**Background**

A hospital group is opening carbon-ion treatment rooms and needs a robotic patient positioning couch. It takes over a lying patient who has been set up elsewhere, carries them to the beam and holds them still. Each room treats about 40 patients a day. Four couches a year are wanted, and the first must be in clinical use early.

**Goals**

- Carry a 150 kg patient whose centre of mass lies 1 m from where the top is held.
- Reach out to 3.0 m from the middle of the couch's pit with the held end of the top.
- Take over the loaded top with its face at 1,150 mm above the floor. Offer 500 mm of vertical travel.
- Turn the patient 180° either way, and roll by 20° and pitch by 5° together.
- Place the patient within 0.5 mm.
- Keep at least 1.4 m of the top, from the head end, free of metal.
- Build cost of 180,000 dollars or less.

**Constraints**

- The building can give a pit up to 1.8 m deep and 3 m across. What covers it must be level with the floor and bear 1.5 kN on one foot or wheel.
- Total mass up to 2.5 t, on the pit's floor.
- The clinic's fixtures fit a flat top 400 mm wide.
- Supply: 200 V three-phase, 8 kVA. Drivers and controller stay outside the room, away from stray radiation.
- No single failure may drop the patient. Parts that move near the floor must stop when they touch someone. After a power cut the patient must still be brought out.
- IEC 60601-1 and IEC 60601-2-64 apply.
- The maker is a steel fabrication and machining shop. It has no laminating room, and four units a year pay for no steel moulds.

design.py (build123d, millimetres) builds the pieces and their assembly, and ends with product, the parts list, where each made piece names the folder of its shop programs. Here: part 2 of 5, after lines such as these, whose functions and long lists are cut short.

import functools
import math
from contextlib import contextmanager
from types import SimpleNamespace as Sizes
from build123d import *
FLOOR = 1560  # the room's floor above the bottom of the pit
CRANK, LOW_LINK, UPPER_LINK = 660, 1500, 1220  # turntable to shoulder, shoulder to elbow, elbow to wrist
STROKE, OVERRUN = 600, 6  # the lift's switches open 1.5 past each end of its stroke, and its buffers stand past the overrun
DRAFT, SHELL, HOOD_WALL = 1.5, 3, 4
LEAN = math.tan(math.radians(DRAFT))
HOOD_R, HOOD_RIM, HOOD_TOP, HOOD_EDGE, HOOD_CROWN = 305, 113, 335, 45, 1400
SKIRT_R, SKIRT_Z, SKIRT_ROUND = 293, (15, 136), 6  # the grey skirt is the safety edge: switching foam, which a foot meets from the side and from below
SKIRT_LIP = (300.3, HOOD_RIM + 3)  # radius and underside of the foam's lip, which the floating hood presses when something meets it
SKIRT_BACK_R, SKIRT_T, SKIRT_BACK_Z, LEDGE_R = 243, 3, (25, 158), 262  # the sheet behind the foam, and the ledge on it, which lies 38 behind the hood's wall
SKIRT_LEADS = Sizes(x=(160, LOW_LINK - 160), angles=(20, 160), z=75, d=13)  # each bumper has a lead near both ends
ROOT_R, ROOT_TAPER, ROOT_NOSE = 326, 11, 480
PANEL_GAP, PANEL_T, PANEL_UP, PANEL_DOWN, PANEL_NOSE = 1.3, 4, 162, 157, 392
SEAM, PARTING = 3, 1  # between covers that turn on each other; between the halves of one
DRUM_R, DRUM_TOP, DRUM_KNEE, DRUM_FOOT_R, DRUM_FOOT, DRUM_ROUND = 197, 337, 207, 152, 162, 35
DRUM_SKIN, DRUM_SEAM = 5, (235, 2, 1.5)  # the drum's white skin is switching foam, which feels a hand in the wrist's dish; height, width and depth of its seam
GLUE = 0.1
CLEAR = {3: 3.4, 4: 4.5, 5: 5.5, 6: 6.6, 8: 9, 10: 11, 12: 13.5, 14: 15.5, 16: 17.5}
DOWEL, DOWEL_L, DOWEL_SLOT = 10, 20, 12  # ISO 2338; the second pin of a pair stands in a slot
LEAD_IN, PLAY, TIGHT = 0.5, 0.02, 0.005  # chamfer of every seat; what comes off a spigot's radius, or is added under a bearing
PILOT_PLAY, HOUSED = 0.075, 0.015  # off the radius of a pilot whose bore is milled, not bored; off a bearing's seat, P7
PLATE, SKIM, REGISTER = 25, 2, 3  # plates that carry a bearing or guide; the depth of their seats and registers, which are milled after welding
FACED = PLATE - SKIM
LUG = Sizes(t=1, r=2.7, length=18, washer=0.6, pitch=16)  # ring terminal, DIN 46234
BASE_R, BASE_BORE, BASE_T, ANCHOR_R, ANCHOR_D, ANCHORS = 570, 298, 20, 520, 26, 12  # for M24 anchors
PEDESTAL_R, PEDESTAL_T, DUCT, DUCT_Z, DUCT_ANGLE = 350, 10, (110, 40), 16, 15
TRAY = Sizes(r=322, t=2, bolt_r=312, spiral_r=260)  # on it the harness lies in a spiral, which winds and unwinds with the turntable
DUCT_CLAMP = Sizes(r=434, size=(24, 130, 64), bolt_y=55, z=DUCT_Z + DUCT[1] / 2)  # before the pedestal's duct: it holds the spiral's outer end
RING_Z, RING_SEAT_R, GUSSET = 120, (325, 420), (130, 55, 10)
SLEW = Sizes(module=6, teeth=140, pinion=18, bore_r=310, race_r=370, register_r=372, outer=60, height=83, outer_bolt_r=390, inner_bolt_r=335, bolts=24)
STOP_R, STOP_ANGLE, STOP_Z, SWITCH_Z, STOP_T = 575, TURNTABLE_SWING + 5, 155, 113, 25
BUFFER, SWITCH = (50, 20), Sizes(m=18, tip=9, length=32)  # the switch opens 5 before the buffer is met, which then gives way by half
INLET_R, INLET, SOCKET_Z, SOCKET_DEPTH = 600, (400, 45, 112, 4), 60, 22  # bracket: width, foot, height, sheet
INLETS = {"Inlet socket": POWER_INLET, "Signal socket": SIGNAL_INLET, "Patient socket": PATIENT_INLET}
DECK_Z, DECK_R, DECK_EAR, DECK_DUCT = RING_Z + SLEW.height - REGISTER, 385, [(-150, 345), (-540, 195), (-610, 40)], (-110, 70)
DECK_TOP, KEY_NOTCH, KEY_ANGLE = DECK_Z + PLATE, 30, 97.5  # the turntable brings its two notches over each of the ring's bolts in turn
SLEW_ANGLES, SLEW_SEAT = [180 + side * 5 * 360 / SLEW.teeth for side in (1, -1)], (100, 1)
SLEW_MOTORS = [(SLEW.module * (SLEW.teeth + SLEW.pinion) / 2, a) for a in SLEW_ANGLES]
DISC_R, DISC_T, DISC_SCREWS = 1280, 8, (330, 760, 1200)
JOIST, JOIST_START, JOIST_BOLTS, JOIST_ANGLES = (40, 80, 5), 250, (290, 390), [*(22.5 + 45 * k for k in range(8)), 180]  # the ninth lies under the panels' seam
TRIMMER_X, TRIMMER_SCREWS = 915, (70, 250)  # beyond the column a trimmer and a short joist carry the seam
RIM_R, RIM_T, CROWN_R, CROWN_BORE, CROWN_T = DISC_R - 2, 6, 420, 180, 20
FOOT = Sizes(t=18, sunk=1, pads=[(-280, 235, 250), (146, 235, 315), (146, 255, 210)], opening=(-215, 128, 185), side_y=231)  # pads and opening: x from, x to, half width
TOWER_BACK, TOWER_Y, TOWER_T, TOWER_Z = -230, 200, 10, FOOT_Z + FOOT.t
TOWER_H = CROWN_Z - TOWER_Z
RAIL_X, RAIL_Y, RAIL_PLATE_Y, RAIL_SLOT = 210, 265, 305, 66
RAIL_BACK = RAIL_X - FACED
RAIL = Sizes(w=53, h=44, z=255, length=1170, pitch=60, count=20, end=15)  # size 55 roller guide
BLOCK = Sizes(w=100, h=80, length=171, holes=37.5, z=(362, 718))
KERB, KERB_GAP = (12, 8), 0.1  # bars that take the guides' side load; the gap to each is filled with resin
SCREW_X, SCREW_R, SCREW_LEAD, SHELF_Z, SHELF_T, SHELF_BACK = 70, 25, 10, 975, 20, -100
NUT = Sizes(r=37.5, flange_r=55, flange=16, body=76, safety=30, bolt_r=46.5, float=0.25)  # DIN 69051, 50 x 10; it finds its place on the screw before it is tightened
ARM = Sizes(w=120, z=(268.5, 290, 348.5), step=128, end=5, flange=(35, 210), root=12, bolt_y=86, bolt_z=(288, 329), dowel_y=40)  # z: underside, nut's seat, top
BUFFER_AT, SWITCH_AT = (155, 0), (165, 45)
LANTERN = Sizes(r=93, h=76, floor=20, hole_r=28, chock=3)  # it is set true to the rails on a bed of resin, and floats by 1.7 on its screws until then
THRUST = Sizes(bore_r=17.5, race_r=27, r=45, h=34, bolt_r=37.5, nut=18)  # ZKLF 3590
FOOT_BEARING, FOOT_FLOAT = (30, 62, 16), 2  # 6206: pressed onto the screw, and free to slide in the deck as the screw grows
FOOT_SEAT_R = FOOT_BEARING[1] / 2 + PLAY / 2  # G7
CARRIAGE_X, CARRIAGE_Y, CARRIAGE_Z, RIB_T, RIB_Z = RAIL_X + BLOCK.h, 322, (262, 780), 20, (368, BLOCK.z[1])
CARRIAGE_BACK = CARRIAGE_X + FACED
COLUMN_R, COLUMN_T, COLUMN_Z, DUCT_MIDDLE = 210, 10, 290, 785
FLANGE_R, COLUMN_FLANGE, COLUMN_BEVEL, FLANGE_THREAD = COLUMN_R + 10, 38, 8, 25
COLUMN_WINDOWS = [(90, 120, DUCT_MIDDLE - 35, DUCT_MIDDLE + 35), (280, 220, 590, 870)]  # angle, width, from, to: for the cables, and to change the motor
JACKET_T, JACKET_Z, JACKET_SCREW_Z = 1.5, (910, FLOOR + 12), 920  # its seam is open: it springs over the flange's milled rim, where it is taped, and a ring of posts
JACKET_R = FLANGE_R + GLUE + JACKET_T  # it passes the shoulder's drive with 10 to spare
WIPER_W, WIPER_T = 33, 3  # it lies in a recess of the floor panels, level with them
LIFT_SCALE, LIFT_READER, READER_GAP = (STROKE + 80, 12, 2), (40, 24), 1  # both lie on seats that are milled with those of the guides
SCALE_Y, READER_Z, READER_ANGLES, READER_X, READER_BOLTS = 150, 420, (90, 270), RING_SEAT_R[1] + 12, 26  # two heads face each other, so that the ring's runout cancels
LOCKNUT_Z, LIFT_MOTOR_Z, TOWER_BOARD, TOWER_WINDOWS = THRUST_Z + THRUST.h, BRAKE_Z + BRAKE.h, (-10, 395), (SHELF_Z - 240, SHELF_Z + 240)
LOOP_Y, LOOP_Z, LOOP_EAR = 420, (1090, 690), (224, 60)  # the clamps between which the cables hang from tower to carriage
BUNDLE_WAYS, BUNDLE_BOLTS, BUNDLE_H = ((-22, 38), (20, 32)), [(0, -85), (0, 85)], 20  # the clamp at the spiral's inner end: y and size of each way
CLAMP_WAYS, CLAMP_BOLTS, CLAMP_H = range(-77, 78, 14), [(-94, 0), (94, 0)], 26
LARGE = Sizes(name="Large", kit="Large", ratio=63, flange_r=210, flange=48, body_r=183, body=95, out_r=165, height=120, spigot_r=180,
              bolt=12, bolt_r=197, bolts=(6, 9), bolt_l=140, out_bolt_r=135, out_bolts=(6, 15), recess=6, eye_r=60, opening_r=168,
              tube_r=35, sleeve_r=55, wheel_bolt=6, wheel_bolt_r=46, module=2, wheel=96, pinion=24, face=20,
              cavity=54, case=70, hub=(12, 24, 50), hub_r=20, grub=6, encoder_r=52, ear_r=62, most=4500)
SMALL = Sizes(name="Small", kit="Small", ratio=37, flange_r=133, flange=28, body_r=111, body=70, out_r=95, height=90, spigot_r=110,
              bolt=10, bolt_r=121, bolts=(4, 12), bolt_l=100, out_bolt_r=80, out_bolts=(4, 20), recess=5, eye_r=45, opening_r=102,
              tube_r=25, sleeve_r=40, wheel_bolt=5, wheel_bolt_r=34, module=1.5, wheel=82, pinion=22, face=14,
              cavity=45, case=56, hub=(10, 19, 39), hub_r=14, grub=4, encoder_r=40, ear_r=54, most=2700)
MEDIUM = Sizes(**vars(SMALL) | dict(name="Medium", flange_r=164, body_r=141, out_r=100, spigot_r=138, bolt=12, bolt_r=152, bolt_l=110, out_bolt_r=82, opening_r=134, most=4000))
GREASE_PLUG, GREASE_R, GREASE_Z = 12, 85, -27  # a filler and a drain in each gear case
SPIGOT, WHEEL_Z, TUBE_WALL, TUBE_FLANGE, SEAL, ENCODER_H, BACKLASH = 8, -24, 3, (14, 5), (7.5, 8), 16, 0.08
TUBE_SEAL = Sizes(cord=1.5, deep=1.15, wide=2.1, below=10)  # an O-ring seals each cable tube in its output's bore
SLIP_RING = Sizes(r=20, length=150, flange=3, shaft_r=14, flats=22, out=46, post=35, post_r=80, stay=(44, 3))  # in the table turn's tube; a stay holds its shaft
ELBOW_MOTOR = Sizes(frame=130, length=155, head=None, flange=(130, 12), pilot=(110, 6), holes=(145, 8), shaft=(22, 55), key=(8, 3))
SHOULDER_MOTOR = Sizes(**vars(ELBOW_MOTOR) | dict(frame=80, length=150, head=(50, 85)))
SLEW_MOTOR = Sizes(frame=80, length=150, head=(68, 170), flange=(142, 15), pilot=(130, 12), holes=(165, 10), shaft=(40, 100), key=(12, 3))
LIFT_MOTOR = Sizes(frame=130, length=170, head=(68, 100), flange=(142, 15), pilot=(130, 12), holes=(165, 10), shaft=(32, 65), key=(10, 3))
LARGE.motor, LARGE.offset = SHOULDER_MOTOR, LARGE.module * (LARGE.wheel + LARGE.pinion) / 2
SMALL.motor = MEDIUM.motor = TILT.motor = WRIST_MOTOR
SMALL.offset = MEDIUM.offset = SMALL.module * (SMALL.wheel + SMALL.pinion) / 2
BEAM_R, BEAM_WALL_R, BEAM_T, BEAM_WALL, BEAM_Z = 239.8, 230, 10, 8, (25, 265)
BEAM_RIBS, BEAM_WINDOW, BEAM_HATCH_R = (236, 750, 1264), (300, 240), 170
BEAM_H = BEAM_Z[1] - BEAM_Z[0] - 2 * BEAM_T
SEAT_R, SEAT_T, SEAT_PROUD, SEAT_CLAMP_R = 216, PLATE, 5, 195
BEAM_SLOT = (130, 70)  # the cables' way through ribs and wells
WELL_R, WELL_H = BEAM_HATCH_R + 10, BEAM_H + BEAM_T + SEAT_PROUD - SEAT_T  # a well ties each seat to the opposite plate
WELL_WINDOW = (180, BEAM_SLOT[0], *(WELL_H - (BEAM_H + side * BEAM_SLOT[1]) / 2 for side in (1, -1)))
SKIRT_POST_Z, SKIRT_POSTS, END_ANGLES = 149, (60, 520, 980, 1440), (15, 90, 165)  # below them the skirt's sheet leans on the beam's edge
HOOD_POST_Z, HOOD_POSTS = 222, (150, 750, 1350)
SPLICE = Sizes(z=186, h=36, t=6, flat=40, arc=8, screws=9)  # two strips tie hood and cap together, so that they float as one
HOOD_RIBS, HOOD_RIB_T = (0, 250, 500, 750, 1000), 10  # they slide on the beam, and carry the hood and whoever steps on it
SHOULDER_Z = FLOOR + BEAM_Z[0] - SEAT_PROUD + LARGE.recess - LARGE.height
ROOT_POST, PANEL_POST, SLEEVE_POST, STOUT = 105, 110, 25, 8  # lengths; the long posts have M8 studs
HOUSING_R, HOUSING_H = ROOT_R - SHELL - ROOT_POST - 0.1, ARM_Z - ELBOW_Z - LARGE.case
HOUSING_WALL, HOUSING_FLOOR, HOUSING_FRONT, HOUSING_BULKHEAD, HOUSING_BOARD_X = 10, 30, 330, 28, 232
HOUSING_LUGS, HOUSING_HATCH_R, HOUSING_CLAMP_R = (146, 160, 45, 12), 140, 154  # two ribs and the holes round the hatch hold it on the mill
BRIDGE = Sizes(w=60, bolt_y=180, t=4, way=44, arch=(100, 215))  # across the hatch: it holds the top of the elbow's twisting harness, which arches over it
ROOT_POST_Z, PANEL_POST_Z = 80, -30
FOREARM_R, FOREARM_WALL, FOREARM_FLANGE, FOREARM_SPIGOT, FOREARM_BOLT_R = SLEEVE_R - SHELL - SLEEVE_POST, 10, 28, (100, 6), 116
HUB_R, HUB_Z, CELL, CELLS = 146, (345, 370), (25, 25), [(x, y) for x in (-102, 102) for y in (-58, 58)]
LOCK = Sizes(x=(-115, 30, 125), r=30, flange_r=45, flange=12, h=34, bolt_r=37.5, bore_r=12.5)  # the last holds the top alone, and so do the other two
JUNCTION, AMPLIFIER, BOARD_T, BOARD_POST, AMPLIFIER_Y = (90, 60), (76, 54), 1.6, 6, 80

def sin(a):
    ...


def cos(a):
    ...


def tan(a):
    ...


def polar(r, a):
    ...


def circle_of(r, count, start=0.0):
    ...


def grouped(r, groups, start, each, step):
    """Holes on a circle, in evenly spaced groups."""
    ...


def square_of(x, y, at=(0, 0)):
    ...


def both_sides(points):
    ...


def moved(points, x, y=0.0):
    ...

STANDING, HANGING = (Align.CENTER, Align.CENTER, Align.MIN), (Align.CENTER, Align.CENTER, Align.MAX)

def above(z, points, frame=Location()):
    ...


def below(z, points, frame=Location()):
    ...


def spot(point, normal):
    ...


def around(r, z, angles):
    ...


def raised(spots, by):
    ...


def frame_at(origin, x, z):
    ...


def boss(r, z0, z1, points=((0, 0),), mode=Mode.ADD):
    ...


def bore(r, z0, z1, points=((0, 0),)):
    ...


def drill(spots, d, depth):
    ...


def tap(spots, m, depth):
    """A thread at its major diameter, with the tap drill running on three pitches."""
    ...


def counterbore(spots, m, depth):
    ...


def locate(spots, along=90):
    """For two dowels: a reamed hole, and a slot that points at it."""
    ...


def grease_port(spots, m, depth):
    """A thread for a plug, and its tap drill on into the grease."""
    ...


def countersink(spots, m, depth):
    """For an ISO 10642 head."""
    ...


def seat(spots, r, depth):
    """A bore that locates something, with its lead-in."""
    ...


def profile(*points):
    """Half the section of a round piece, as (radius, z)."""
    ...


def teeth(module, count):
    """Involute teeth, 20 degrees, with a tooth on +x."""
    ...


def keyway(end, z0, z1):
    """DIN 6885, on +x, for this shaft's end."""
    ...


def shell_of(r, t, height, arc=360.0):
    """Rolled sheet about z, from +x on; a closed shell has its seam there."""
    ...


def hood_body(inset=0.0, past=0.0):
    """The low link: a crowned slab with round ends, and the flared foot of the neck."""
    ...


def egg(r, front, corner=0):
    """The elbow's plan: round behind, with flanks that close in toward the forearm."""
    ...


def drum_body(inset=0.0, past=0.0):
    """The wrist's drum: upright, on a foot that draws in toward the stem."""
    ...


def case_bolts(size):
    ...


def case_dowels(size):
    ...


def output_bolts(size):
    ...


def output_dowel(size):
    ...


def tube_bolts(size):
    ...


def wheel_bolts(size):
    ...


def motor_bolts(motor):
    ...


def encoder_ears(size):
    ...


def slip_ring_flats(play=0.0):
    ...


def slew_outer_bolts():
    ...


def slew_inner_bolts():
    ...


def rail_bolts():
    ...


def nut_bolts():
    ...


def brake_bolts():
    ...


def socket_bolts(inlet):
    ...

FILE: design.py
def make_socket(inlet):
    """Bulkhead housing with its contact insert and coding pin."""
    w, h = inlet.cut
    with BuildPart() as socket:
        with BuildSketch():
            RectangleRounded(*inlet.flange, 4)
        extrude(amount=4)
        with BuildSketch():
            RectangleRounded(w - 1, h - 1, 3)
        extrude(amount=26)
        with BuildSketch():
            RectangleRounded(w - 1, h - 1, 3)
        extrude(amount=-SOCKET_DEPTH)
        with BuildSketch(Plane.XY.offset(26)):
            RectangleRounded(w - 6, h - 6, 2)
        extrude(amount=-16, mode=Mode.SUBTRACT)
        boss(2, 10, 24, [(w / 2 - 7, h / 2 - 7)])
        drill(above(4, socket_bolts(inlet)), CLEAR[inlet.m], 4)
    return socket.part


def make_table_socket(keys):
    """The number of its keys codes it."""
    with BuildPart() as socket:
        boss(8, 0, 1.5)
        boss(6, -12, 0)
        bore(4.5, -8, 1.5)
        with PolarLocations(4.5, keys, 90):
            Box(1.6, 1.5, 8, align=HANGING)
    return socket.part


def make_socket_nut():
    with BuildPart() as nut:
        with BuildSketch():
            RegularPolygon(7, 6, major_radius=False)
            Circle(6, mode=Mode.SUBTRACT)
        extrude(amount=3)
    return nut.part


def make_load_cell():
    r, h = CELL
    with BuildPart() as cell:
        boss(r, 0, h - 3)
        boss(0.6 * r, 0, h)
        drill(above(h, [(0, 0)]) + below(0, [(0, 0)]), 10, 12)
    return cell.part


def make_lock():
    """Zero-point clamp, shut by springs and opened by a solenoid; z = 0 is its top."""
    with BuildPart() as lock:
        boss(LOCK.flange_r - PLAY, -LOCK.flange, 0)
        boss(LOCK.r, -LOCK.h, 0)
        seat([Location()], LOCK.bore_r, LOCK.h - 6)
        counterbore(above(0, circle_of(LOCK.bolt_r, 4, 45)), 6, LOCK.flange)
    return lock.part


def make_toothed_washer():
    """DIN 6797 A, pressed flat."""
    with BuildPart() as washer:
        with BuildSketch():
            Circle(5)
            Circle(2.65, mode=Mode.SUBTRACT)
            with PolarLocations(5, 8):
                Circle(1, mode=Mode.SUBTRACT)
        extrude(amount=LUG.washer)
    return washer.part


def make_earth_lug():
    with BuildPart() as lug:
        with BuildSketch():
            Circle(5)
            Rectangle(LUG.length / 2 + 1, 2 * LUG.r - 1, align=(Align.MIN, Align.CENTER))
            Circle(2.65, mode=Mode.SUBTRACT)
        extrude(amount=LUG.t)
        with Locations(spot((LUG.length, 0, LUG.r), (1, 0, 0))):
            Cylinder(LUG.r - 0.1, LUG.length / 2, align=HANGING)
    return lug.part


def skirt_section():
    """Of the foam, as (radius, z)."""
    back, (low, high), (lip_r, lip_z) = SKIRT_BACK_R + GLUE, SKIRT_Z, SKIRT_LIP
    with BuildSketch() as section:
        Polygon((back, low), (SKIRT_R, low), (SKIRT_R, lip_z), (lip_r, lip_z), (lip_r, high - GLUE), (back, high - GLUE), align=None)
        fillet(section.vertices().group_by(Axis.Y)[0], SKIRT_ROUND)
    return section.sketch


def make_safety_edge():
    with BuildPart() as edge:
        extrude(Plane.YZ.offset(PARTING) * skirt_section(), LOW_LINK - 2 * PARTING)
    return edge.part


def make_safety_edge_end():
    with BuildPart() as edge:
        revolve(Plane.YZ * skirt_section(), Axis.Z, 180)
    return edge.part


def make_drum_skin():
    """It covers the drum's wall."""
    z, wide, deep = DRUM_SEAM
    r = DRUM_R + DRUM_SKIN - (DRUM_TOP - z) * LEAN - deep
    with BuildPart() as skin:
        add(drum_body(-DRUM_SKIN, DRUM_SKIN))
        split(bisect_by=Plane.XY.offset(DRUM_TOP), keep=Keep.BOTTOM)
        add(drum_body(-GLUE, GLUE), mode=Mode.SUBTRACT)
        bore(DRUM_FOOT_R - SHELL, DRUM_FOOT - DRUM_SKIN, DRUM_FOOT)
        revolve(profile((r, z - wide / 2), (r + DRUM_SKIN, z - wide / 2), (r + DRUM_SKIN, z + wide / 2), (r, z + wide / 2)), Axis.Z, mode=Mode.SUBTRACT)
        drill(drum_screws(DRUM_FOOT_R + 2 * DRUM_SKIN), 9, 2 * DRUM_SKIN + 1)
    return skin.part


def make_bundle_clamp(ways):
    with BuildPart() as clamp:
        with BuildSketch():
            RectangleRounded(52, 190, 6)
        extrude(amount=BUNDLE_H)
        for y, d in ways:
            bore(d / 2, 0, BUNDLE_H, [(0, y)])
        drill(above(BUNDLE_H, BUNDLE_BOLTS), CLEAR[6], BUNDLE_H)
    return clamp.part


def duct_clamp_bolts():
    return both_sides([(0, DUCT_CLAMP.bolt_y)])


def make_duct_clamp():
    """Two-piece block for both bundles; it stands on z = 0."""
    thick, _, high = DUCT_CLAMP.size
    with BuildPart() as clamp:
        Box(*DUCT_CLAMP.size, align=STANDING)
        for y, d in BUNDLE_WAYS:
            drill([spot((thick / 2, y, DUCT_CLAMP.z), (1, 0, 0))], d, thick)
        drill(above(high, duct_clamp_bolts()), CLEAR[6], high)
    return clamp.part


def make_cable_clamp():
    """Two-piece block for a row of cables; it stands on z = 0."""
    with BuildPart() as clamp:
        Box(LOOP_EAR[0] - 20, 24, CLAMP_H, align=STANDING)
        drill([spot((x, 12, CLAMP_H / 2), (0, 1, 0)) for x in CLAMP_WAYS], 11, 24)
        drill(above(CLAMP_H, CLAMP_BOLTS), CLEAR[5], CLAMP_H)
    return clamp.part


# ================================================================ pit frame
def earth_spots(at):
    """The earth comes in on one screw, and goes on from another."""
    return [at * Pos(0, side * LUG.pitch / 2) for side in (1, -1)]


def make_base_plate():
    with BuildPart() as plate:
        with BuildSketch():
            Circle(BASE_R)
            with Locations(Rot(0, 0, DUCT_ANGLE) * Pos(INLET_R - 20, 0)):
                RectangleRounded(160, INLET[0] + 30, 20)
            with Locations(*[Rot(0, 0, 180 + side * STOP_ANGLE) * Pos(STOP_R, 0) for side in (1, -1)]):
                RectangleRounded(120, 3 * STOP_T, 20)
            Circle(BASE_BORE, mode=Mode.SUBTRACT)
            with PolarLocations(ANCHOR_R, ANCHORS, 180 / ANCHORS):
                Circle(ANCHOR_D / 2, mode=Mode.SUBTRACT)
        extrude(amount=BASE_T)
        drill(above(0, inlet_bolts(), INLET_AT), 6, BASE_T)
        drill(above(BASE_T, tray_bolts()), 5, BASE_T)
        drill(above(0, duct_clamp_bolts(), DUCT_CLAMP_AT), 6, BASE_T)
        tap(earth_spots(BASE_EARTH), 5, 10)
    return plate.part


def tray_bolts():
    return circle_of(TRAY.bolt_r, 6, DUCT_ANGLE + 30)


def make_loop_tray():
    with BuildPart() as tray:
        boss(TRAY.r, 0, TRAY.t)
        drill(above(TRAY.t, tray_bolts()), CLEAR[5], TRAY.t)
    return tray.part


def cut_duct(r, t, angle, width, z0, z1):
    """A window in a rolled shell; its sides stand square to the sheet."""
    span = math.degrees(width / r)
    window = profile((r - t - 1, z0), (r + 1, z0), (r + 1, z1), (r - t - 1, z1))
    revolve(Rot(0, 0, angle - span / 2) * window, Axis.Z, span, mode=Mode.SUBTRACT)


RING_SEAT_T = PLATE - REGISTER
PEDESTAL_H = RING_Z - RING_SEAT_T - BASE_T


def make_pedestal():
    with BuildPart() as pedestal:
        add(shell_of(PEDESTAL_R, PEDESTAL_T, PEDESTAL_H))
        cut_duct(PEDESTAL_R, PEDESTAL_T, 180, DUCT[0], DUCT_Z, DUCT_Z + DUCT[1])
    return pedestal.part


def make_gusset():
    foot, head, t = GUSSET
    with BuildPart() as gusset:
        with BuildSketch():
            Polygon((10, 0), (foot, 0), (foot, 12), (head, PEDESTAL_H), (10, PEDESTAL_H), (0, PEDESTAL_H - 10), (0, 10), align=None)
        extrude(amount=t)
    return gusset.part


def ring_seat_clamps():
    return circle_of(RING_SEAT_R[0] + 32, ANCHORS, 180 / ANCHORS)


def make_ring_seat():
    """Face, pilot and the rim that carries the scale are milled in one set-up."""
    (inner, rim), pilot = RING_SEAT_R, SLEW.register_r - PILOT_PLAY
    with BuildPart() as ring:
        revolve(profile((inner, 0), (rim, 0), (rim, RING_SEAT_T), (pilot, RING_SEAT_T), (pilot, PLATE - LEAD_IN), (pilot - LEAD_IN, PLATE), (inner, PLATE)), Axis.Z)
        drill(above(RING_SEAT_T, slew_outer_bolts()), 16, RING_SEAT_T)
        drill(above(PLATE, ring_seat_clamps()), CLEAR[6], PLATE)
    return ring.part


STOP_W, STOP_FOOT, STOP_KNEE = 60, (510, 620), SWITCH_Z - 15


def make_stop_post():
    """x from the turntable's centre, y from the bottom of the pit."""
    with BuildPart() as post:
        with BuildSketch():
            inner, outer, top = STOP_R - STOP_W / 2, STOP_R + STOP_W / 2, STOP_Z + BUFFER[0] / 2 + 2
            Polygon((STOP_FOOT[0], BASE_T), (STOP_FOOT[1], BASE_T), (outer, STOP_KNEE), (outer, top), (inner, top), (inner, STOP_KNEE), align=None)
        extrude(amount=STOP_T)
        drill(above(STOP_T, [(STOP_R, STOP_Z)]), 10, STOP_T)
        drill(above(STOP_T, [(STOP_R, SWITCH_Z)]), SWITCH.m, STOP_T)
    return post.part


def make_stop_lug():
    with BuildPart() as lug:
        with BuildSketch():
            Polygon((STOP_R - 25, STOP_KNEE), (STOP_R + 22, STOP_KNEE), (STOP_R + 22, DECK_Z), (STOP_R - 25, DECK_Z), align=None)
        extrude(amount=STOP_T)
    return lug.part


INLET_AT = Rot(0, 0, DUCT_ANGLE) * Pos(INLET_R, 0, BASE_T)
BASE_EARTH = INLET_AT * Pos(-45, -190) * Rot(0, 0, 180)
DUCT_CLAMP_AT = Rot(0, 0, DUCT_ANGLE) * Pos(DUCT_CLAMP.r, 0, BASE_T)


def inlet_bolts():
    return [(INLET[1] - 12, y) for y in (-150, 0, 150)]


def inlet_spot(inlet):
    return frame_at((INLET[3], inlet.y, SOCKET_Z), (0, 1, 0), (1, 0, 0))


def make_inlet_bracket():
    width, foot, height, t = INLET
    with BuildPart() as bracket:
        with BuildSketch(Plane.XZ) as section:
            Polygon((0, 0), (foot, 0), (foot, t), (t, t), (t, height), (0, height), align=None)
            fillet(section.vertices().sort_by_distance((0, 0))[0], 2 * t)
            fillet(section.vertices().sort_by_distance((t, t))[0], t)
        extrude(amount=width / 2, both=True)
        drill(above(t, inlet_bolts()), CLEAR[6], t)
        for inlet in INLETS.values():
            with BuildSketch(inlet_spot(inlet)):
                RectangleRounded(*inlet.cut, 3)
            extrude(amount=-t, mode=Mode.SUBTRACT)
            drill(above(0, socket_bolts(inlet), inlet_spot(inlet)), inlet.m, t)
    return bracket.part


# ================================================================ turntable and tower
def ring_reader_bolts():
    return [s for a in READER_ANGLES for s in above(PLATE, [(READER_X + 12, y * READER_BOLTS / 2) for y in (-1, 1)], Rot(0, 0, a))]


DECK_EARTH = Pos(TOWER_BACK - 70, -10, PLATE) * Rot(0, 0, 90)
DECK_GROOVE = (SLEW.bore_r - PILOT_PLAY, SLEW.race_r + 3)  # the seat of the ring's race, round a pilot


def slew_motors():
    return [polar(r, a) for r, a in SLEW_MOTORS]


def deck_clamps():
    return both_sides([(80, 140), (0, 285), (-170, 140), (-330, 210)])


def foot_plan(grow=0.0):
    """The tower's foot: a frame under its four walls."""
    with BuildSketch() as plan:
        for x0, x1, y in FOOT.pads:
            with Locations(((x0 + x1) / 2, 0)):
                RectangleRounded(x1 - x0 + 2 * grow, 2 * (y + grow), 10 + grow)
        x0, x1, y = FOOT.opening
        with Locations(((x0 + x1) / 2, 0)):
            RectangleRounded(x1 - x0 - 2 * grow, 2 * (y - grow), 10 - grow, mode=Mode.SUBTRACT)
    return plan.sketch


def foot_bolts():
    """Beside and behind the tower, and in front of it."""
    return both_sides([*((x, FOOT.side_y) for x in range(-200, 121, 80)), (166, 280), (-261, 60), (-261, 180)]), both_sides([(233, 122), (233, 185)])


def foot_dowels():
    return both_sides([(0, FOOT.side_y)])


def foot_clamps():
    return both_sides([(x, FOOT.side_y) for x in (-160, 80)]), both_sides([(x, FOOT.side_y) for x in (-80, 160)])


def deck_plan():
    with BuildSketch() as plan:
        Polygon(*DECK_EAR, *[(x, -y) for x, y in reversed(DECK_EAR)], align=None)
        fillet(plan.vertices().filter_by(lambda v: v.X < -DECK_R), 30)
        Circle(DECK_R)
        RectangleRounded(50, 2 * (READER_X + 30), 8)
        with PolarLocations(SLEW.outer_bolt_r, 2, KEY_ANGLE):
            Circle(KEY_NOTCH / 2, mode=Mode.SUBTRACT)
        with Locations((DECK_DUCT[0], 0)):
            Circle(DECK_DUCT[1], mode=Mode.SUBTRACT)
    return plan.sketch


def make_deck():
    (pilot, outer), (seat_r, sunk) = DECK_GROOVE, SLEW_SEAT
    with BuildPart() as deck:
        extrude(deck_plan(), PLATE)
        revolve(profile((pilot - LEAD_IN, 0), (outer, 0), (outer, REGISTER), (pilot, REGISTER), (pilot, LEAD_IN)), Axis.Z, mode=Mode.SUBTRACT)
        bore(seat_r, PLATE - sunk, PLATE, slew_motors())
        seat(above(PLATE - sunk, slew_motors()), SLEW_MOTOR.pilot[0] / 2 + PILOT_PLAY, PLATE)
        extrude(Pos(0, 0, PLATE) * foot_plan(2), -FOOT.sunk, mode=Mode.SUBTRACT)
        drill(above(PLATE, sum(foot_bolts(), [])), 12, PLATE)
        drill(above(PLATE - FOOT.sunk, foot_dowels()), DOWEL, DOWEL_L / 2 + 0.5)
        seat(above(PLATE, [(SCREW_X, 0)]), FOOT_SEAT_R, FOOT_BEARING[2] + FOOT_FLOAT)
        bore(FOOT_BEARING[1] / 2 - 4, 0, PLATE, [(SCREW_X, 0)])
        drill(above(PLATE, slew_inner_bolts()), CLEAR[16], PLATE)
        drill(above(PLATE, [p for at in slew_motors() for p in moved(motor_bolts(SLEW_MOTOR), *at)]), 10, PLATE)
        drill(above(PLATE, [SWITCH_AT]), PLATE, PLATE)
        drill(ring_reader_bolts(), CLEAR[5], PLATE)
        drill(above(PLATE, moved(BUNDLE_BOLTS, DECK_DUCT[0])), 6, PLATE)
        drill(above(PLATE, deck_clamps()), CLEAR[6], PLATE)
        tap(earth_spots(DECK_EARTH), 5, 10)
    return deck.part


def make_tower_foot():
    """z = 0 is its underside, which is faced on the welded tower, square to the rails' seats."""
    with BuildPart() as foot:
        extrude(foot_plan(), FOOT.t)
        drill(above(FOOT.t, sum(foot_bolts(), [])), CLEAR[12], FOOT.t)
        locate(below(0, foot_dowels()))
        drill(above(FOOT.t, [BUFFER_AT]), 10, FOOT.t)
        drill(above(FOOT.t, [SWITCH_AT]), SWITCH.m, FOOT.t)
        drill(above(FOOT.t, sum(foot_clamps(), [])), CLEAR[6], FOOT.t)
    return foot.part


def upright(x):
    """A plate that stands across the tower at x: its own x is the height above the bottom of the pit, its y runs against the tower's."""
    return frame_at((x, 0, 0), (0, 0, 1), (1, 0, 0))


def loop_ear(z, edge):
    """The ear of a plate that carries a clamp of the cable loop."""
    with BuildSketch() as ear:
        with Locations((z, -(LOOP_Y + LOOP_EAR[0] / 2 + edge - 20) / 2)):
            RectangleRounded(LOOP_EAR[1], LOOP_Y + LOOP_EAR[0] / 2 - edge + 20, 8)
    return ear.sketch


def loop_clamp(z):
    return Pos(z, -LOOP_Y) * Rot(0, 0, 90)


def rail_plate_plan():
    with BuildSketch() as plan:
        with Locations((TOWER_Z, 0)):
            Rectangle(TOWER_H, 2 * RAIL_PLATE_Y, align=(Align.MIN, Align.CENTER))
        add(loop_ear(LOOP_Z[0], RAIL_PLATE_Y))
        with Locations((TOWER_Z - 20, 0)):
            RectangleRounded(SHELF_Z - TOWER_Z + 20, 2 * RAIL_SLOT, 10, align=(Align.MIN, Align.CENTER), mode=Mode.SUBTRACT)
        with Locations((TOWER_WINDOWS[1], 0)):
            RectangleRounded(280, 260, 60, mode=Mode.SUBTRACT)
    return plan.sketch


def rail_seats():
    """Those of the rails run along the kerbs; that of the scale is wide enough for its reader to pass."""
    with BuildSketch() as seats:
        with Locations(*[(RAIL.z + RAIL.length / 2, side * (RAIL_Y + 4 - KERB_GAP)) for side in (1, -1)]):
            RectangleRounded(RAIL.length + 12, RAIL.w + 8, 5)
        with Locations((READER_Z + STROKE / 2, SCALE_Y)):
            RectangleRounded(LIFT_SCALE[0] + 20, LIFT_READER[1] + 10, 5)
    return seats.sketch


def rail_plate_clamps():
    return [(z, side * 180) for z in (300, 650, 1000, 1350) for side in (1, -1)]


def make_rail_plate():
    with BuildPart() as plate:
        extrude(rail_plate_plan(), PLATE)
        extrude(Pos(0, 0, FACED) * rail_seats(), SKIM, mode=Mode.SUBTRACT)
        drill(above(FACED, [p for y in (-RAIL_Y, RAIL_Y) for p in moved(rail_bolts(), RAIL.z, y)]), 14, FACED)
        drill(above(PLATE, CLAMP_BOLTS, loop_clamp(LOOP_Z[0])), 5, PLATE)
        drill(above(PLATE, rail_plate_clamps()), CLEAR[6], PLATE)
    return plate.part


def kerb(length):
    with BuildPart() as bar:
        Box(length, *KERB, align=(Align.MIN, Align.CENTER, Align.MIN))
    return bar.part


def make_rail_kerb():
    return kerb(RAIL.length)


def board_holes(board):
    return square_of(board[0] / 2 - 5, board[1] / 2 - 5)


def make_tower_side():
    """x as the tower's, y the height above the bottom of the pit."""
    with BuildPart() as side:
        with BuildSketch():
            with Locations((TOWER_BACK, TOWER_Z)):
                Rectangle(RAIL_BACK - TOWER_BACK, TOWER_H, align=Align.MIN)
            with Locations(*[((RAIL_BACK + TOWER_BACK) / 2, z) for z in TOWER_WINDOWS]):
                RectangleRounded(240, 240, 60, mode=Mode.SUBTRACT)
        extrude(amount=TOWER_T)
        drill(above(TOWER_T, moved(board_holes(JUNCTION), *TOWER_BOARD)), 3, TOWER_T)
    return side.part


def make_tower_back():
    with BuildPart() as back:
        with BuildSketch():
            with Locations((TOWER_Z, 0)):
                Rectangle(TOWER_H, 2 * (TOWER_Y + TOWER_T + 10), align=(Align.MIN, Align.CENTER))
            with Locations(*[(TOWER_Z + TOWER_H * (k + 0.5) / 3, 0) for k in range(3)]):
                RectangleRounded(270, 280, 60, mode=Mode.SUBTRACT)
        extrude(amount=TOWER_T)
    return back.part


def make_shelf():
    """Nothing on it is cut after welding: the lantern's bed takes up what it is off."""
    with BuildPart() as shelf:
        with BuildSketch():
            with Locations((SHELF_BACK, 0)):
                Rectangle(RAIL_BACK - SHELF_BACK, 2 * TOWER_Y, align=(Align.MIN, Align.CENTER))
            with Locations((SCREW_X, 0)):
                Circle(NUT.flange_r + 2, mode=Mode.SUBTRACT)
        extrude(amount=SHELF_T)
        drill(above(SHELF_T, moved(motor_bolts(LIFT_MOTOR), SCREW_X)), CLEAR[12], SHELF_T)
        drill(above(SHELF_T, [BUFFER_AT]), 10, SHELF_T)
        drill(above(SHELF_T, [SWITCH_AT]), SWITCH.m, SHELF_T)
    return shelf.part


def make_lantern():
    """Holds the thrust bearing, and carries the brake and the lift's motor."""
    s, pilot = LANTERN, LIFT_MOTOR.pilot[0] / 2
    with BuildPart() as lantern:
        revolve(profile((s.hole_r, 0), (s.r, 0), (s.r, s.h), (pilot + LEAD_IN, s.h), (pilot, s.h - LEAD_IN), (pilot, s.floor + 4), (THRUST.r + LEAD_IN, s.floor + 4),
                        (THRUST.r, s.floor + 4 - LEAD_IN), (THRUST.r, s.floor), (s.hole_r, s.floor)), Axis.Z)
        drill(above(s.floor, circle_of(THRUST.bolt_r, 8, 22.5)), 8, s.floor)
        tap(above(s.h, brake_bolts()) + below(0, motor_bolts(LIFT_MOTOR)), 10, 24)
    return lantern.part


def make_crown():
    with BuildPart() as crown:
        boss(CROWN_R, 0, CROWN_T)
        bore(CROWN_BORE, 0, CROWN_T)
        drill(above(CROWN_T, [polar(r, a) for r in JOIST_BOLTS for a in JOIST_ANGLES]), 10, CROWN_T)
    return crown.part


JOIST_END = RIM_R - RIM_T - 0.2


def joist_tube(start, end):
    w, h, wall = JOIST
    with BuildSketch(Plane.YZ.offset(start)) as section:
        with Locations((0, h / 2)):
            RectangleRounded(w, h, 2 * wall)
            RectangleRounded(w - 2 * wall, h - 2 * wall, wall, mode=Mode.SUBTRACT)
    with BuildPart() as tube:
        extrude(section.sketch, end - start)
    return tube.part


def make_joist():
    _, h, wall = JOIST
    with BuildPart() as joist:
        add(joist_tube(JOIST_START, JOIST_END))
        drill(above(h, [(x, 0) for x in JOIST_BOLTS]), 19, wall)
        drill(below(0, [(x, 0) for x in JOIST_BOLTS]), CLEAR[10], wall)
        drill(above(h, [(x, 0) for x in DISC_SCREWS]), 5, wall)
    return joist.part


TRIMMER_MITRE = JOIST_ANGLES[0]
TRIMMER_HALF, SEAM_JOIST_START = TRIMMER_X * tan(TRIMMER_MITRE) - JOIST[0] / 2 / cos(TRIMMER_MITRE), TRIMMER_X + JOIST[0] / 2


def make_trimmer():
    """Mitred between the two joists beside the column; its y looks outward."""
    w, h, wall = JOIST
    with BuildPart() as trimmer:
        add(joist_tube(-TRIMMER_HALF - w, TRIMMER_HALF + w))
        for side in (1, -1):
            split(bisect_by=Plane((side * TRIMMER_HALF, 0, 0), z_dir=(side * cos(TRIMMER_MITRE), -sin(TRIMMER_MITRE), 0)), keep=Keep.BOTTOM)
        drill(above(h, [(side * x, 0) for x in TRIMMER_SCREWS for side in (1, -1)]), 5, wall)
    return trimmer.part


def make_seam_joist():
    return joist_tube(SEAM_JOIST_START, JOIST_END)


def make_floor_rim():
    return shell_of(RIM_R, RIM_T, JOIST[1], 180)


def disc_screws(side):
    return above(DISC_T, [polar(r, side * a) for r in DISC_SCREWS for a in JOIST_ANGLES[:4]] + [(TRIMMER_X, side * y) for y in TRIMMER_SCREWS])


def make_floor_panel(side):
    with BuildPart() as panel:
        with BuildSketch():
            Circle(DISC_R)
            with Locations((CRANK, 0)):
                Circle(JACKET_R + 4, mode=Mode.SUBTRACT)
            with Locations((0, side * (DISC_R + PARTING / 2))):
                Rectangle(3 * DISC_R, 2 * DISC_R, mode=Mode.INTERSECT)
        extrude(amount=DISC_T)
        countersink(disc_screws(side), 5, DISC_T)
        bore(JACKET_R + WIPER_W + 0.5, DISC_T - WIPER_T, DISC_T, [(CRANK, 0)])
    return panel.part


def make_left_floor_panel():
    return make_floor_panel(1)


def make_right_floor_panel():
    return make_floor_panel(-1)


def make_wiper():
    """Half a ring, on each floor panel."""
    with BuildPart() as wiper:
        boss(JACKET_R + WIPER_W, 0, WIPER_T)
        bore(JACKET_R + 0.1, 0, WIPER_T)
        split(bisect_by=Plane.XZ.offset(-PARTING / 2), keep=Keep.BOTTOM)
    return wiper.part


SLEW_HUB_R, SLEW_HUB = 35, (24, 48, 98)  # from the motor's face: where hub and teeth begin, and where they end


def pinion(module, count, hub_r, hub, motor, grub):
    """z = 0 is the motor's face."""
    with BuildPart() as gear:
        extrude(Pos(0, 0, hub[1]) * teeth(module, count), hub[2] - hub[1], dir=(0, 0, 1))
        boss(hub_r, hub[0], hub[1])
        seat(below(hub[0], [(0, 0)]), motor.shaft[0] / 2, hub[2] - hub[0])
        keyway(motor, hub[0], hub[2])
        drill(around(hub_r, (hub[0] + hub[1]) / 2, [90]), grub, hub_r)
    return gear.part


def make_slewing_pinion():
    return pinion(SLEW.module, SLEW.pinion, SLEW_HUB_R, SLEW_HUB, SLEW_MOTOR, 8)


# ================================================================ lift carriage
def block_bolts():
    return [p for z in BLOCK.z for y in (-RAIL_Y, RAIL_Y) for p in square_of(BLOCK.holes, BLOCK.holes, (z, y))]


def lift_reader_bolts():
    return [(READER_Z + x * READER_BOLTS / 2, SCALE_Y) for x in (-1, 1)]


def carriage_plan():
    with BuildSketch() as plan:
        with Locations((CARRIAGE_Z[0], 0)):
            RectangleRounded(CARRIAGE_Z[1] - CARRIAGE_Z[0], 2 * CARRIAGE_Y, 8, align=(Align.MIN, Align.CENTER))
        add(loop_ear(LOOP_Z[1], CARRIAGE_Y))
        with Locations(*[(sum(BLOCK.z) / 2 + 20, y) for y in (-110, 110)]):
            RectangleRounded(200, 140, 40, mode=Mode.SUBTRACT)
    return plan.sketch


BLOCK_SEAT = (RAIL_Y - BLOCK.w / 2 - KERB_GAP, CARRIAGE_Y + 2)  # from the kerb to past the plate's edge


def carriage_clamps():
    return [(z, side * 185) for z in (CARRIAGE_Z[0] + 25, CARRIAGE_Z[1] - 25) for side in (1, -1)]


def arm_bolts():
    """As (height, y)."""
    return both_sides([(z, ARM.bolt_y) for z in ARM.bolt_z])


def arm_dowels():
    return both_sides([(sum(ARM.bolt_z) / 2, ARM.dowel_y)])


def carriage_seats():
    """For the nut's arm and the scale's reader."""
    low, high = CARRIAGE_Z[0] - 10, ARM.z[2] + 5
    with BuildSketch() as seats:
        with Locations(((low + high) / 2, 0)):
            RectangleRounded(high - low, ARM.flange[1] + 10, 5)
        with Locations((READER_Z, SCALE_Y)):
            RectangleRounded(LIFT_READER[0] + 10, LIFT_READER[1] + 10, 5)
    return seats.sketch


def make_carriage_plate():
    """z = 0 is the seat of blocks, arm and reader."""
    with BuildPart() as plate:
        extrude(Pos(0, 0, -SKIM) * carriage_plan(), PLATE)
        with Locations(*[(0, side * sum(BLOCK_SEAT) / 2) for side in (1, -1)]):
            Box(2 * FLOOR, BLOCK_SEAT[1] - BLOCK_SEAT[0], SKIM, align=HANGING, mode=Mode.SUBTRACT)
        extrude(carriage_seats(), -SKIM, mode=Mode.SUBTRACT)
        drill(above(FACED, block_bolts()), CLEAR[12], PLATE)
        drill(above(FACED, arm_bolts()), 16, PLATE)
        locate(below(0, arm_dowels()))
        drill(above(FACED, lift_reader_bolts()), CLEAR[5], PLATE)
        drill(above(FACED, CLAMP_BOLTS, loop_clamp(LOOP_Z[1])), 5, PLATE)
        drill(above(FACED, carriage_clamps()), CLEAR[6], PLATE)
    return plate.part


def make_block_kerb():
    return kerb(CARRIAGE_Z[1] - CARRIAGE_Z[0])


CARRIAGE_BOARD, RIB_EARTH = Pos(CARRIAGE_X + 90, 130) * Rot(0, 0, 90), Pos(CARRIAGE_X + 190, 180, RIB_T) * Rot(0, 0, 90)


def make_carriage_rib():
    with BuildPart() as rib:
        with BuildSketch():
            with Locations((CARRIAGE_BACK, 0)):
                Rectangle(CRANK - 100 - CARRIAGE_BACK, 2 * (COLUMN_R - 5), align=(Align.MIN, Align.CENTER))
            with Locations((CRANK, 0)):
                Circle(COLUMN_R + 0.05, mode=Mode.SUBTRACT)
        extrude(amount=RIB_T)
        tap(above(RIB_T, board_holes(JUNCTION), CARRIAGE_BOARD), 3, 6)
        tap(earth_spots(RIB_EARTH), 5, 10)
    return rib.part

def make_carriage_web():
    with BuildPart() as web:
        with BuildSketch() as plan:
            Rectangle(CRANK - COLUMN_R - CARRIAGE_BACK, RIB_Z[1] - RIB_Z[0] - RIB_T, align=Align.MIN)
            chamfer(plan.vertices(), 15)  # clear of the ribs' welds
        extrude(amount=RIB_T)
    return web.part


def arm_clamps():
    return both_sides([(140, 45), (268, 60)])


def make_nut_arm():
    """Bolted and dowelled to the carriage; it rests on the nut's flange."""
    (low, mid, high), (thick, wide), face = ARM.z, ARM.flange, upright(CARRIAGE_X)
    with BuildPart() as arm:
        with BuildSketch(Plane.XY.offset(low)) as plan:
            with Locations((CARRIAGE_X, 0)):
                Rectangle(CARRIAGE_X - ARM.end, ARM.w, align=(Align.MAX, Align.CENTER))
                Rectangle(thick, wide, align=(Align.MAX, Align.CENTER))
            fillet(plan.vertices().filter_by(lambda v: v.X > ARM.step and abs(v.Y) < ARM.bolt_y), ARM.root)
        extrude(amount=high - low)
        with Locations((ARM.step, 0, low)):
            Box(ARM.step, ARM.w, mid - low, align=(Align.MAX, Align.CENTER, Align.MIN), mode=Mode.SUBTRACT)
        seat(below(mid, [(SCREW_X, 0)]), NUT.r + NUT.float, high - mid)
        tap(below(mid, moved(nut_bolts(), SCREW_X)), 10, 22)
        drill(above(0, arm_bolts(), face), CLEAR[16], thick)
        drill(above(0, arm_dowels(), face), DOWEL, DOWEL_L / 2 + 0.5)
        drill(above(high, arm_clamps()), CLEAR[6], high - low)  # stepped, and drilled from both sides
        drill(above(high, arm_clamps()), CLEAR[8], (high - low) / 2)
        with Locations(*above((low + high) / 2, arm_clamps())):
            Cone(0, CLEAR[8] / 2, CLEAR[8] / 2 / tan(59), align=HANGING, mode=Mode.SUBTRACT)
    return arm.part


COLUMN_H = SHOULDER_Z - LARGE.case - COLUMN_FLANGE - COLUMN_Z
JACKET_ANGLES = [22.5 + 45 * k for k in range(8)]


def make_column():
    r, top = COLUMN_R, COLUMN_H
    with BuildPart() as column:
        revolve(profile((r - COLUMN_T, 0), (r, 0), (r, top - COLUMN_BEVEL), (r - COLUMN_BEVEL, top), (r - COLUMN_T, top)), Axis.Z)
        for angle, width, low, high in COLUMN_WINDOWS:
            cut_duct(r, COLUMN_T, angle, width, low - COLUMN_Z, high - COLUMN_Z)
        drill(around(r, JACKET_SCREW_Z - COLUMN_Z, JACKET_ANGLES), 5, COLUMN_T + 1)
    return column.part


def opening(size, motor):
    """The way for motor, plugs and cables through the flange that carries a drive."""
    frame = motor.flange[0] if motor.flange else motor.frame
    side = max(frame, 2 * motor.head[0] if motor.head else 0) + 4
    with BuildSketch() as way:
        Circle(size.opening_r)
        with Locations((size.offset, 0)):
            RectangleRounded(side, side, 0.15 * frame + 2)
    return way.sketch


def drive_holes(size, frame, depth, through=False):
    """Threads and dowel holes of a drive, in a flange whose face is z = 0 of frame."""
    (drill if through else tap)(above(0, case_bolts(size), frame), size.bolt, depth)
    drill(above(0, case_dowels(size), frame), DOWEL, DOWEL_L / 2 + 0.5)


def flange_clamps():
    return grouped(COLUMN_R - 22, 2, 90, 2, 24)


def make_column_flange():
    with BuildPart() as flange:
        boss(FLANGE_R, -COLUMN_FLANGE, 0)
        chamfer(flange.edges().sort_by(Axis.Z)[-1], LEAD_IN)
        extrude(opening(LARGE, SHOULDER_MOTOR), -COLUMN_FLANGE, mode=Mode.SUBTRACT)
        drive_holes(LARGE, Location(), FLANGE_THREAD)
        drill(above(0, flange_clamps()), CLEAR[6], COLUMN_FLANGE)
    return flange.part


def make_jacket():
    with BuildPart() as jacket:
        add(shell_of(JACKET_R, JACKET_T, JACKET_Z[1] - JACKET_Z[0]))
        drill(around(JACKET_R, JACKET_SCREW_Z - JACKET_Z[0], JACKET_ANGLES), CLEAR[5], JACKET_T + 1)
    return jacket.part


# ================================================================ rotary drives
def gear_room(size):
    with BuildSketch() as room:
        Circle(size.module * (size.wheel / 2 + 1) + 4)
        with Locations((size.offset, 0)):
            Circle(32) if size is LARGE else RectangleRounded(59, 59, 11)
    return room.sketch


def pinion_way(size):
    return size.module * (size.pinion / 2 + 1) + 2


def grease_plugs(size):
    if size is LARGE:
        return below(-size.case, [polar(GREASE_R, a) for a in (120, 240)])
    return around(size.flange_r, GREASE_Z, (0, 180))


def stay_posts():
    return circle_of(SLIP_RING.post_r, 2, 90)


def make_slip_ring_stay():
    wide, t = SLIP_RING.stay
    with BuildPart() as stay:
        with BuildSketch():
            Circle(wide / 2)
            SlotCenterToCenter(2 * SLIP_RING.post_r, 16, rotation=90)
            add(slip_ring_flats(0.3), mode=Mode.SUBTRACT)
        extrude(amount=t)
        drill(above(t, stay_posts()), CLEAR[4], t)
    return stay.part


def gear_case(size):
    """Between a link and its reducer: it carries motor and encoder, and holds the first gears in grease."""
    s, motor, back = size, size.motor, -size.case
    with BuildPart() as case:
        boss(s.flange_r, back, 0)
        seat([Location()], s.spigot_r, SPIGOT + 0.5)
        extrude(gear_room(s), -s.cavity, mode=Mode.SUBTRACT)
        bore(pinion_way(s), back, 0, [(s.offset, 0)])
        bore(s.tube_r + 2, back, 0)
        seat(below(back, [(0, 0)]), s.tube_r + SEAL[0], SEAL[1])
        seat(below(back, [(s.offset, 0)]), motor.pilot[0] / 2, motor.pilot[1] + 0.5)
        drill(above(0, case_bolts(s)), CLEAR[s.bolt], s.case)
        locate(below(back, case_dowels(s)))
        tap(below(back, encoder_ears(s)), 4, 7.2)
        if s is SMALL:
            tap(below(back, stay_posts()), 5, 10)
        if motor.flange:
            tap(below(back, moved(motor_bolts(motor), s.offset)), motor.holes[1], 17)
            drill(grease_plugs(s), GREASE_PLUG, s.case - s.cavity)
        else:
            drill(below(back, moved(motor_bolts(motor), s.offset)), CLEAR[motor.holes[1]], s.case - s.cavity)
            grease_port(grease_plugs(s), GREASE_PLUG, s.flange_r - 60)
    return case.part


def make_large_gear_case():
    return gear_case(LARGE)


def make_medium_gear_case():
    return gear_case(MEDIUM)


def make_small_gear_case():
    return gear_case(SMALL)


WHEEL_PILOT = 4


def wheel(size):
    """Bolted to the reducer's input, which it grips by a short collar."""
    s, low = size, WHEEL_Z - size.face
    with BuildPart() as gear:
        extrude(Pos(0, 0, low) * teeth(s.module, s.wheel), s.face, dir=(0, 0, 1))
        boss(s.sleeve_r + 6, WHEEL_Z, WHEEL_Z + WHEEL_PILOT)
        seat(above(WHEEL_Z + WHEEL_PILOT, [(0, 0)]), s.sleeve_r, WHEEL_PILOT)
        bore(s.tube_r + 3, low, 0)
        drill(above(WHEEL_Z, wheel_bolts(s)), CLEAR[s.wheel_bolt], s.face)
    return gear.part


def make_large_wheel():
    return wheel(LARGE)


def make_small_wheel():
    return wheel(SMALL)


def make_large_pinion():
    return pinion(LARGE.module, LARGE.pinion, LARGE.hub_r, LARGE.hub, LARGE.motor, LARGE.grub)


def make_small_pinion():
    return pinion(SMALL.module, SMALL.pinion, SMALL.hub_r, SMALL.hub, SMALL.motor, SMALL.grub)


def tube_groove(size):
    """Radius of its floor, and where it begins and ends."""
    z = size.height - TUBE_SEAL.below
    return size.tube_r - TUBE_SEAL.deep, z - TUBE_SEAL.wide / 2, z + TUBE_SEAL.wide / 2


def cable_tube(size):
    """Bolted to the output: it leads the cables through the grease, and turns the output's encoder."""
    s, r, (wide, t) = size, size.tube_r - PLAY, TUBE_FLANGE
    end, inside = -s.case - ENCODER_H - 12, s.tube_r - TUBE_WALL
    with BuildPart() as tube:
        revolve(profile((inside, end), (r - 1, end), (r, end + 2), (r, s.height), (s.tube_r + wide, s.height), (s.tube_r + wide, s.height + t),
                        (inside + 2, s.height + t), (inside, s.height + t - 2)), Axis.Z)
        floor, low, high = tube_groove(s)
        revolve(profile((floor, low), (s.tube_r, low), (s.tube_r, high), (floor, high)), Axis.Z, mode=Mode.SUBTRACT)
        drill(above(s.height + t, tube_bolts(s)), CLEAR[4], t)
    return tube.part


def make_large_cable_tube():
    return cable_tube(LARGE)


def make_small_cable_tube():
    return cable_tube(SMALL)


def output_seat(size, frame, thick):
    """Recess, eye and holes for a reducer's output, in a wall that begins at z = 0 of frame."""
    seat(below(0, [(0, 0)], frame), size.out_r, size.recess)
    drill(below(0, [(0, 0)], frame), 2 * size.eye_r, thick)
    drill(below(size.recess, output_bolts(size), frame), CLEAR[size.bolt], thick - size.recess)
    drill(below(size.recess, output_dowel(size), frame), DOWEL, DOWEL_L / 2 + 0.5)


# ================================================================ low link
SEAT_EARTH = Pos(50, 85, SEAT_T) * Rot(0, 0, 180)


def make_link_seat():
    with BuildPart() as ring:
        boss(SEAT_R, 0, SEAT_T)
        output_seat(LARGE, Location(), SEAT_T)
        tap(earth_spots(SEAT_EARTH), 5, 10)
        drill(below(0, circle_of(SEAT_CLAMP_R, 8)), CLEAR[6], SEAT_T)  # they drain the beam
    return ring.part


def make_beam_plate():
    """Bottom and, turned over, top of the beam: a seat at one end, a hatch at the other."""
    with BuildPart() as plate:
        with BuildSketch():
            with Locations((LOW_LINK / 2, 0)):
                SlotCenterToCenter(LOW_LINK, 2 * BEAM_R)
            Circle(SEAT_R + 0.2, mode=Mode.SUBTRACT)
            with Locations((LOW_LINK, 0)):
                Circle(BEAM_HATCH_R, mode=Mode.SUBTRACT)
            with Locations(*[((a + b) / 2, 0) for a, b in zip(BEAM_RIBS, BEAM_RIBS[1:])]):
                RectangleRounded(*BEAM_WINDOW, 80, mode=Mode.SUBTRACT)
        extrude(amount=BEAM_T)
    return plate.part


BEAM_FOOT = BEAM_Z[0] + BEAM_T


def make_beam_side():
    with BuildPart() as side:
        Box(LOW_LINK, BEAM_H, BEAM_WALL, align=Align.MIN)
        drill(below(0, [(x, SKIRT_POST_Z - BEAM_FOOT) for x in SKIRT_POSTS] + [(x, HOOD_POST_Z - BEAM_FOOT) for x in HOOD_POSTS]), 5, BEAM_WALL)
        drill(below(0, [(x, SKIRT_LEADS.z - BEAM_FOOT) for x in SKIRT_LEADS.x]), SKIRT_LEADS.d, BEAM_WALL)
    return side.part


def make_beam_end():
    with BuildPart() as end:
        add(shell_of(BEAM_WALL_R, BEAM_WALL, BEAM_H, 180))
        drill([s for z in (SKIRT_POST_Z, HOOD_POST_Z) for s in around(BEAM_WALL_R, z - BEAM_FOOT, END_ANGLES)], 5, BEAM_WALL + 1)
        drill(around(BEAM_WALL_R, SKIRT_LEADS.z - BEAM_FOOT, SKIRT_LEADS.angles), SKIRT_LEADS.d, BEAM_WALL + 1)
    return end.part


def make_beam_well():
    with BuildPart() as well:
        add(shell_of(WELL_R, BEAM_WALL, WELL_H))
        cut_duct(WELL_R, BEAM_WALL, *WELL_WINDOW)
    return well.part


def make_beam_rib():
    with BuildPart() as rib:
        with BuildSketch() as plan:
            Rectangle(2 * (BEAM_WALL_R - BEAM_WALL), BEAM_H)
            chamfer(plan.vertices(), 12)
            SlotOverall(*BEAM_SLOT, mode=Mode.SUBTRACT)
        extrude(amount=BEAM_WALL)
    return rib.part


SKIRT_BACK_H = SKIRT_BACK_Z[1] - SKIRT_BACK_Z[0]


def make_skirt_side():
    with BuildPart() as side:
        Box(LOW_LINK - PARTING, SKIRT_BACK_H, SKIRT_T, align=Align.MIN)
        drill(below(0, [(x, SKIRT_POST_Z - SKIRT_BACK_Z[0]) for x in SKIRT_POSTS]), CLEAR[5], SKIRT_T)
        drill(below(0, [(x, SKIRT_LEADS.z - SKIRT_BACK_Z[0]) for x in SKIRT_LEADS.x]), SKIRT_LEADS.d, SKIRT_T)
    return side.part


def make_skirt_end():
    with BuildPart() as end:
        add(shell_of(SKIRT_BACK_R, SKIRT_T, SKIRT_BACK_H, 180))
        drill(around(SKIRT_BACK_R, SKIRT_POST_Z - SKIRT_BACK_Z[0], END_ANGLES), CLEAR[5], SKIRT_T + 1)
        drill(around(SKIRT_BACK_R, SKIRT_LEADS.z - SKIRT_BACK_Z[0], SKIRT_LEADS.angles), SKIRT_LEADS.d, SKIRT_T + 1)
    return end.part


def make_skirt_ledge():
    """The rail above the foam, round one end and along one flank."""
    with BuildPart() as ledge:
        with BuildSketch():
            Circle(LEDGE_R)
            Circle(SKIRT_BACK_R, mode=Mode.SUBTRACT)
            split(bisect_by=Plane.YZ, keep=Keep.BOTTOM)
            with Locations((0, SKIRT_BACK_R)):
                Rectangle(LOW_LINK - PARTING, LEDGE_R - SKIRT_BACK_R, align=Align.MIN)
        extrude(amount=SKIRT_T)
    return ledge.part


OTHER_HALF = Pos(LOW_LINK, 0, 0) * Rot(0, 0, 180)


def link_spots(r, z, stations):
    """Round the shoulder's end of the low link, and along its left flank."""
    return around(r, z, [90 + a for a in END_ANGLES]) + [spot((x, r, z), (0, 1, 0)) for x in stations]


def hood_spots(cap, r=HOOD_R - (HOOD_POST_Z - HOOD_RIM) * LEAN):
    half = link_spots(r, HOOD_POST_Z, HOOD_POSTS)
    return [s for s in half + [OTHER_HALF * s for s in half] if (s.position.X > LOW_LINK) == cap]


SPLICE_R = HOOD_R - HOOD_WALL - (SPLICE.z - HOOD_RIM) * LEAN - GLUE
SPLICES = [Pos(LOW_LINK, side * SPLICE_R, SPLICE.z) * Rot(90 - side * (90 - DRAFT), 0, 0) for side in (1, -1)]


def splice_spots():
    return [Pos(0, -SPLICE_R) * s for side in (1, -1) for s in around(SPLICE_R, side * SPLICE.screws, [90 - SPLICE.arc / 2 - 1])]


def splice_screws():
    return [at * s for at in SPLICES for s in raised(splice_spots(), HOOD_WALL + GLUE)]


def make_hood_splice():
    """Flat in the hood, and bent to the cap; y = 0 is its outer face."""
    s = SPLICE
    with BuildPart() as strip:
        Box(s.flat, s.t, s.h, align=(Align.MAX, Align.MAX, Align.CENTER))
        add(Pos(0, -SPLICE_R, -s.h / 2) * Rot(0, 0, 90 - s.arc) * shell_of(SPLICE_R, s.t, s.h, s.arc))
        drill(splice_spots(), 4, s.t + 1)
    return strip.part


PAST = 20  # how far a forming tool runs on past the trimmed edges


def hood_shell(cap):
    """Parted through the neck, so that both pieces come off under the upper link"""
    with BuildPart() as hood:
        add(hood_body())
        add(hood_body(HOOD_WALL, PAST), mode=Mode.SUBTRACT)
        split(bisect_by=Plane.YZ.offset(LOW_LINK + (PARTING if cap else -PARTING) / 2), keep=Keep.TOP if cap else Keep.BOTTOM)
        countersink(hood_spots(cap) + splice_screws() * cap, 4, HOOD_WALL + 1)
    return hood.part


def make_hood():
    return hood_shell(False)


def make_hood_cap():
    return hood_shell(True)


def make_hood_rib():
    """y is the height above the room's floor."""
    with BuildPart() as rib:
        with BuildSketch():
            with Locations((0, BEAM_Z[1] + GLUE)):
                Rectangle(2 * BEAM_R, HOOD_TOP, align=(Align.CENTER, Align.MIN))
            with Locations((0, HOOD_TOP - HOOD_CROWN)):
                Circle(HOOD_CROWN - HOOD_WALL - GLUE, mode=Mode.INTERSECT)
        extrude(amount=HOOD_RIB_T)
    return rib.part


# ================================================================ upper link
def wall_spots(r, z, angles, along, lean=LEAN):
    """On the elbow's plan: round its back at these angles, and at these distances along each flank."""
    stations = [(a, 0) for a in angles] + [(side * (90 - ROOT_TAPER), side * s) for side in (1, -1) for s in along]
    return [spot(Vector(*polar(r - abs(z) * LEAN, a), z) + Vector(polar(s, a - 90)), (*polar(1, a), math.copysign(lean, z))) for a, s in stations]


def root_posts(way):
    return wall_spots(HOUSING_R, way * ROOT_POST_Z, (115, 180, 245), (10, 160))


def panel_posts():
    return wall_spots(HOUSING_R + 0.1, PANEL_POST_Z, (140, 220), (215,), 0)


def panel_screws():
    return raised(panel_posts(), PANEL_POST + PANEL_T + 0.1)


ELBOW_SEAT = Pos(0, 0, -HOUSING_H) * Rot(0, 180, 0)
FOREARM_AT = Pos(HOUSING_FRONT, 0, 0) * Rot(0, 90, 0)
HOUSING_EARTH = Pos(HOUSING_BOARD_X, -70, HOUSING_FLOOR - HOUSING_H) * Rot(0, 0, 180)


def housing_clamps():
    return [polar(HOUSING_CLAMP_R, side * a) for side in (1, -1) for a in (60, 85, 110, 135, 160)]


def bridge_bolts():
    return both_sides([(0, BRIDGE.bolt_y)])


def make_cable_bridge():
    with BuildPart() as bridge:
        with BuildSketch():
            RectangleRounded(BRIDGE.w, 2 * BRIDGE.bolt_y + 24, 10)
            Circle(BRIDGE.way / 2 + 2, mode=Mode.SUBTRACT)
        extrude(amount=BRIDGE.t)
        drill(above(BRIDGE.t, bridge_bolts()), CLEAR[6], BRIDGE.t)
        drill(above(BRIDGE.t, BUNDLE_BOLTS), 6, BRIDGE.t)
    return bridge.part


def forearm_bolts():
    return circle_of(FOREARM_BOLT_R, 12, 15)


def roof(pull, across, low, high, half):
    """The room between two faces that lie at low and high on the parting, and close in by one degree to each side of it."""
    lean = half * tan(1)
    with BuildSketch(Plane((0, 0, 0), x_dir=across, z_dir=Vector(across).cross(Vector(pull)))) as section:
        Polygon((low, 0), (low + lean, -half), (high - lean, -half), (high, 0), (high - lean, half), (low + lean, half), align=None)
    return extrude(section.sketch, 600, both=True, mode=Mode.PRIVATE)


def housing_outside(stock=0.0):
    with BuildPart() as body:
        plan = egg(HOUSING_R, HOUSING_FRONT - 8, 30)
        extrude(plan, HOUSING_H, taper=DRAFT)
        extrude(plan, -HOUSING_H - stock, taper=DRAFT)
        with Locations(FOREARM_AT * Pos(0, 0, 2 * stock)):
            Cylinder(FOREARM_R + 3, 30 + 2 * stock, align=HANGING)
        width, height, proud, thick = HOUSING_LUGS
        with BuildSketch():
            with Locations(*[(-HOUSING_R, side * (width - thick) / 2) for side in (1, -1)]):
                RectangleRounded(2 * proud, thick, 4)
        extrude(amount=height / 2, both=True, taper=DRAFT)
    return body.part


def housing_room(stock=0.0, past=1.0):
    """The room inside, with its three mouths: the core."""
    with BuildPart() as room:
        plan = egg(HOUSING_R - HOUSING_WALL, HOUSING_FRONT, 22)
        extrude(plan, HOUSING_H - 14, taper=DRAFT)
        extrude(plan, HOUSING_FLOOR - HOUSING_H, taper=DRAFT)
        fillet(room.faces().filter_by(Plane.XY).edges(), 3)
        split(bisect_by=Plane.YZ.offset(HOUSING_FRONT - HOUSING_BULKHEAD), keep=Keep.BOTTOM)
        extrude(egg(HOUSING_HATCH_R, HOUSING_FRONT - 55, 40), HOUSING_H + past)
        extrude(ELBOW_SEAT * Pos(0, 0, stock + past) * opening(LARGE, ELBOW_MOTOR), -HOUSING_FLOOR - stock - past - 1)
        with Locations(FOREARM_AT * Pos(0, 0, stock + past)):
            Cylinder(FOREARM_SPIGOT[0] - stock, HOUSING_BULKHEAD + stock + past + 1, align=HANGING)
    return room.part
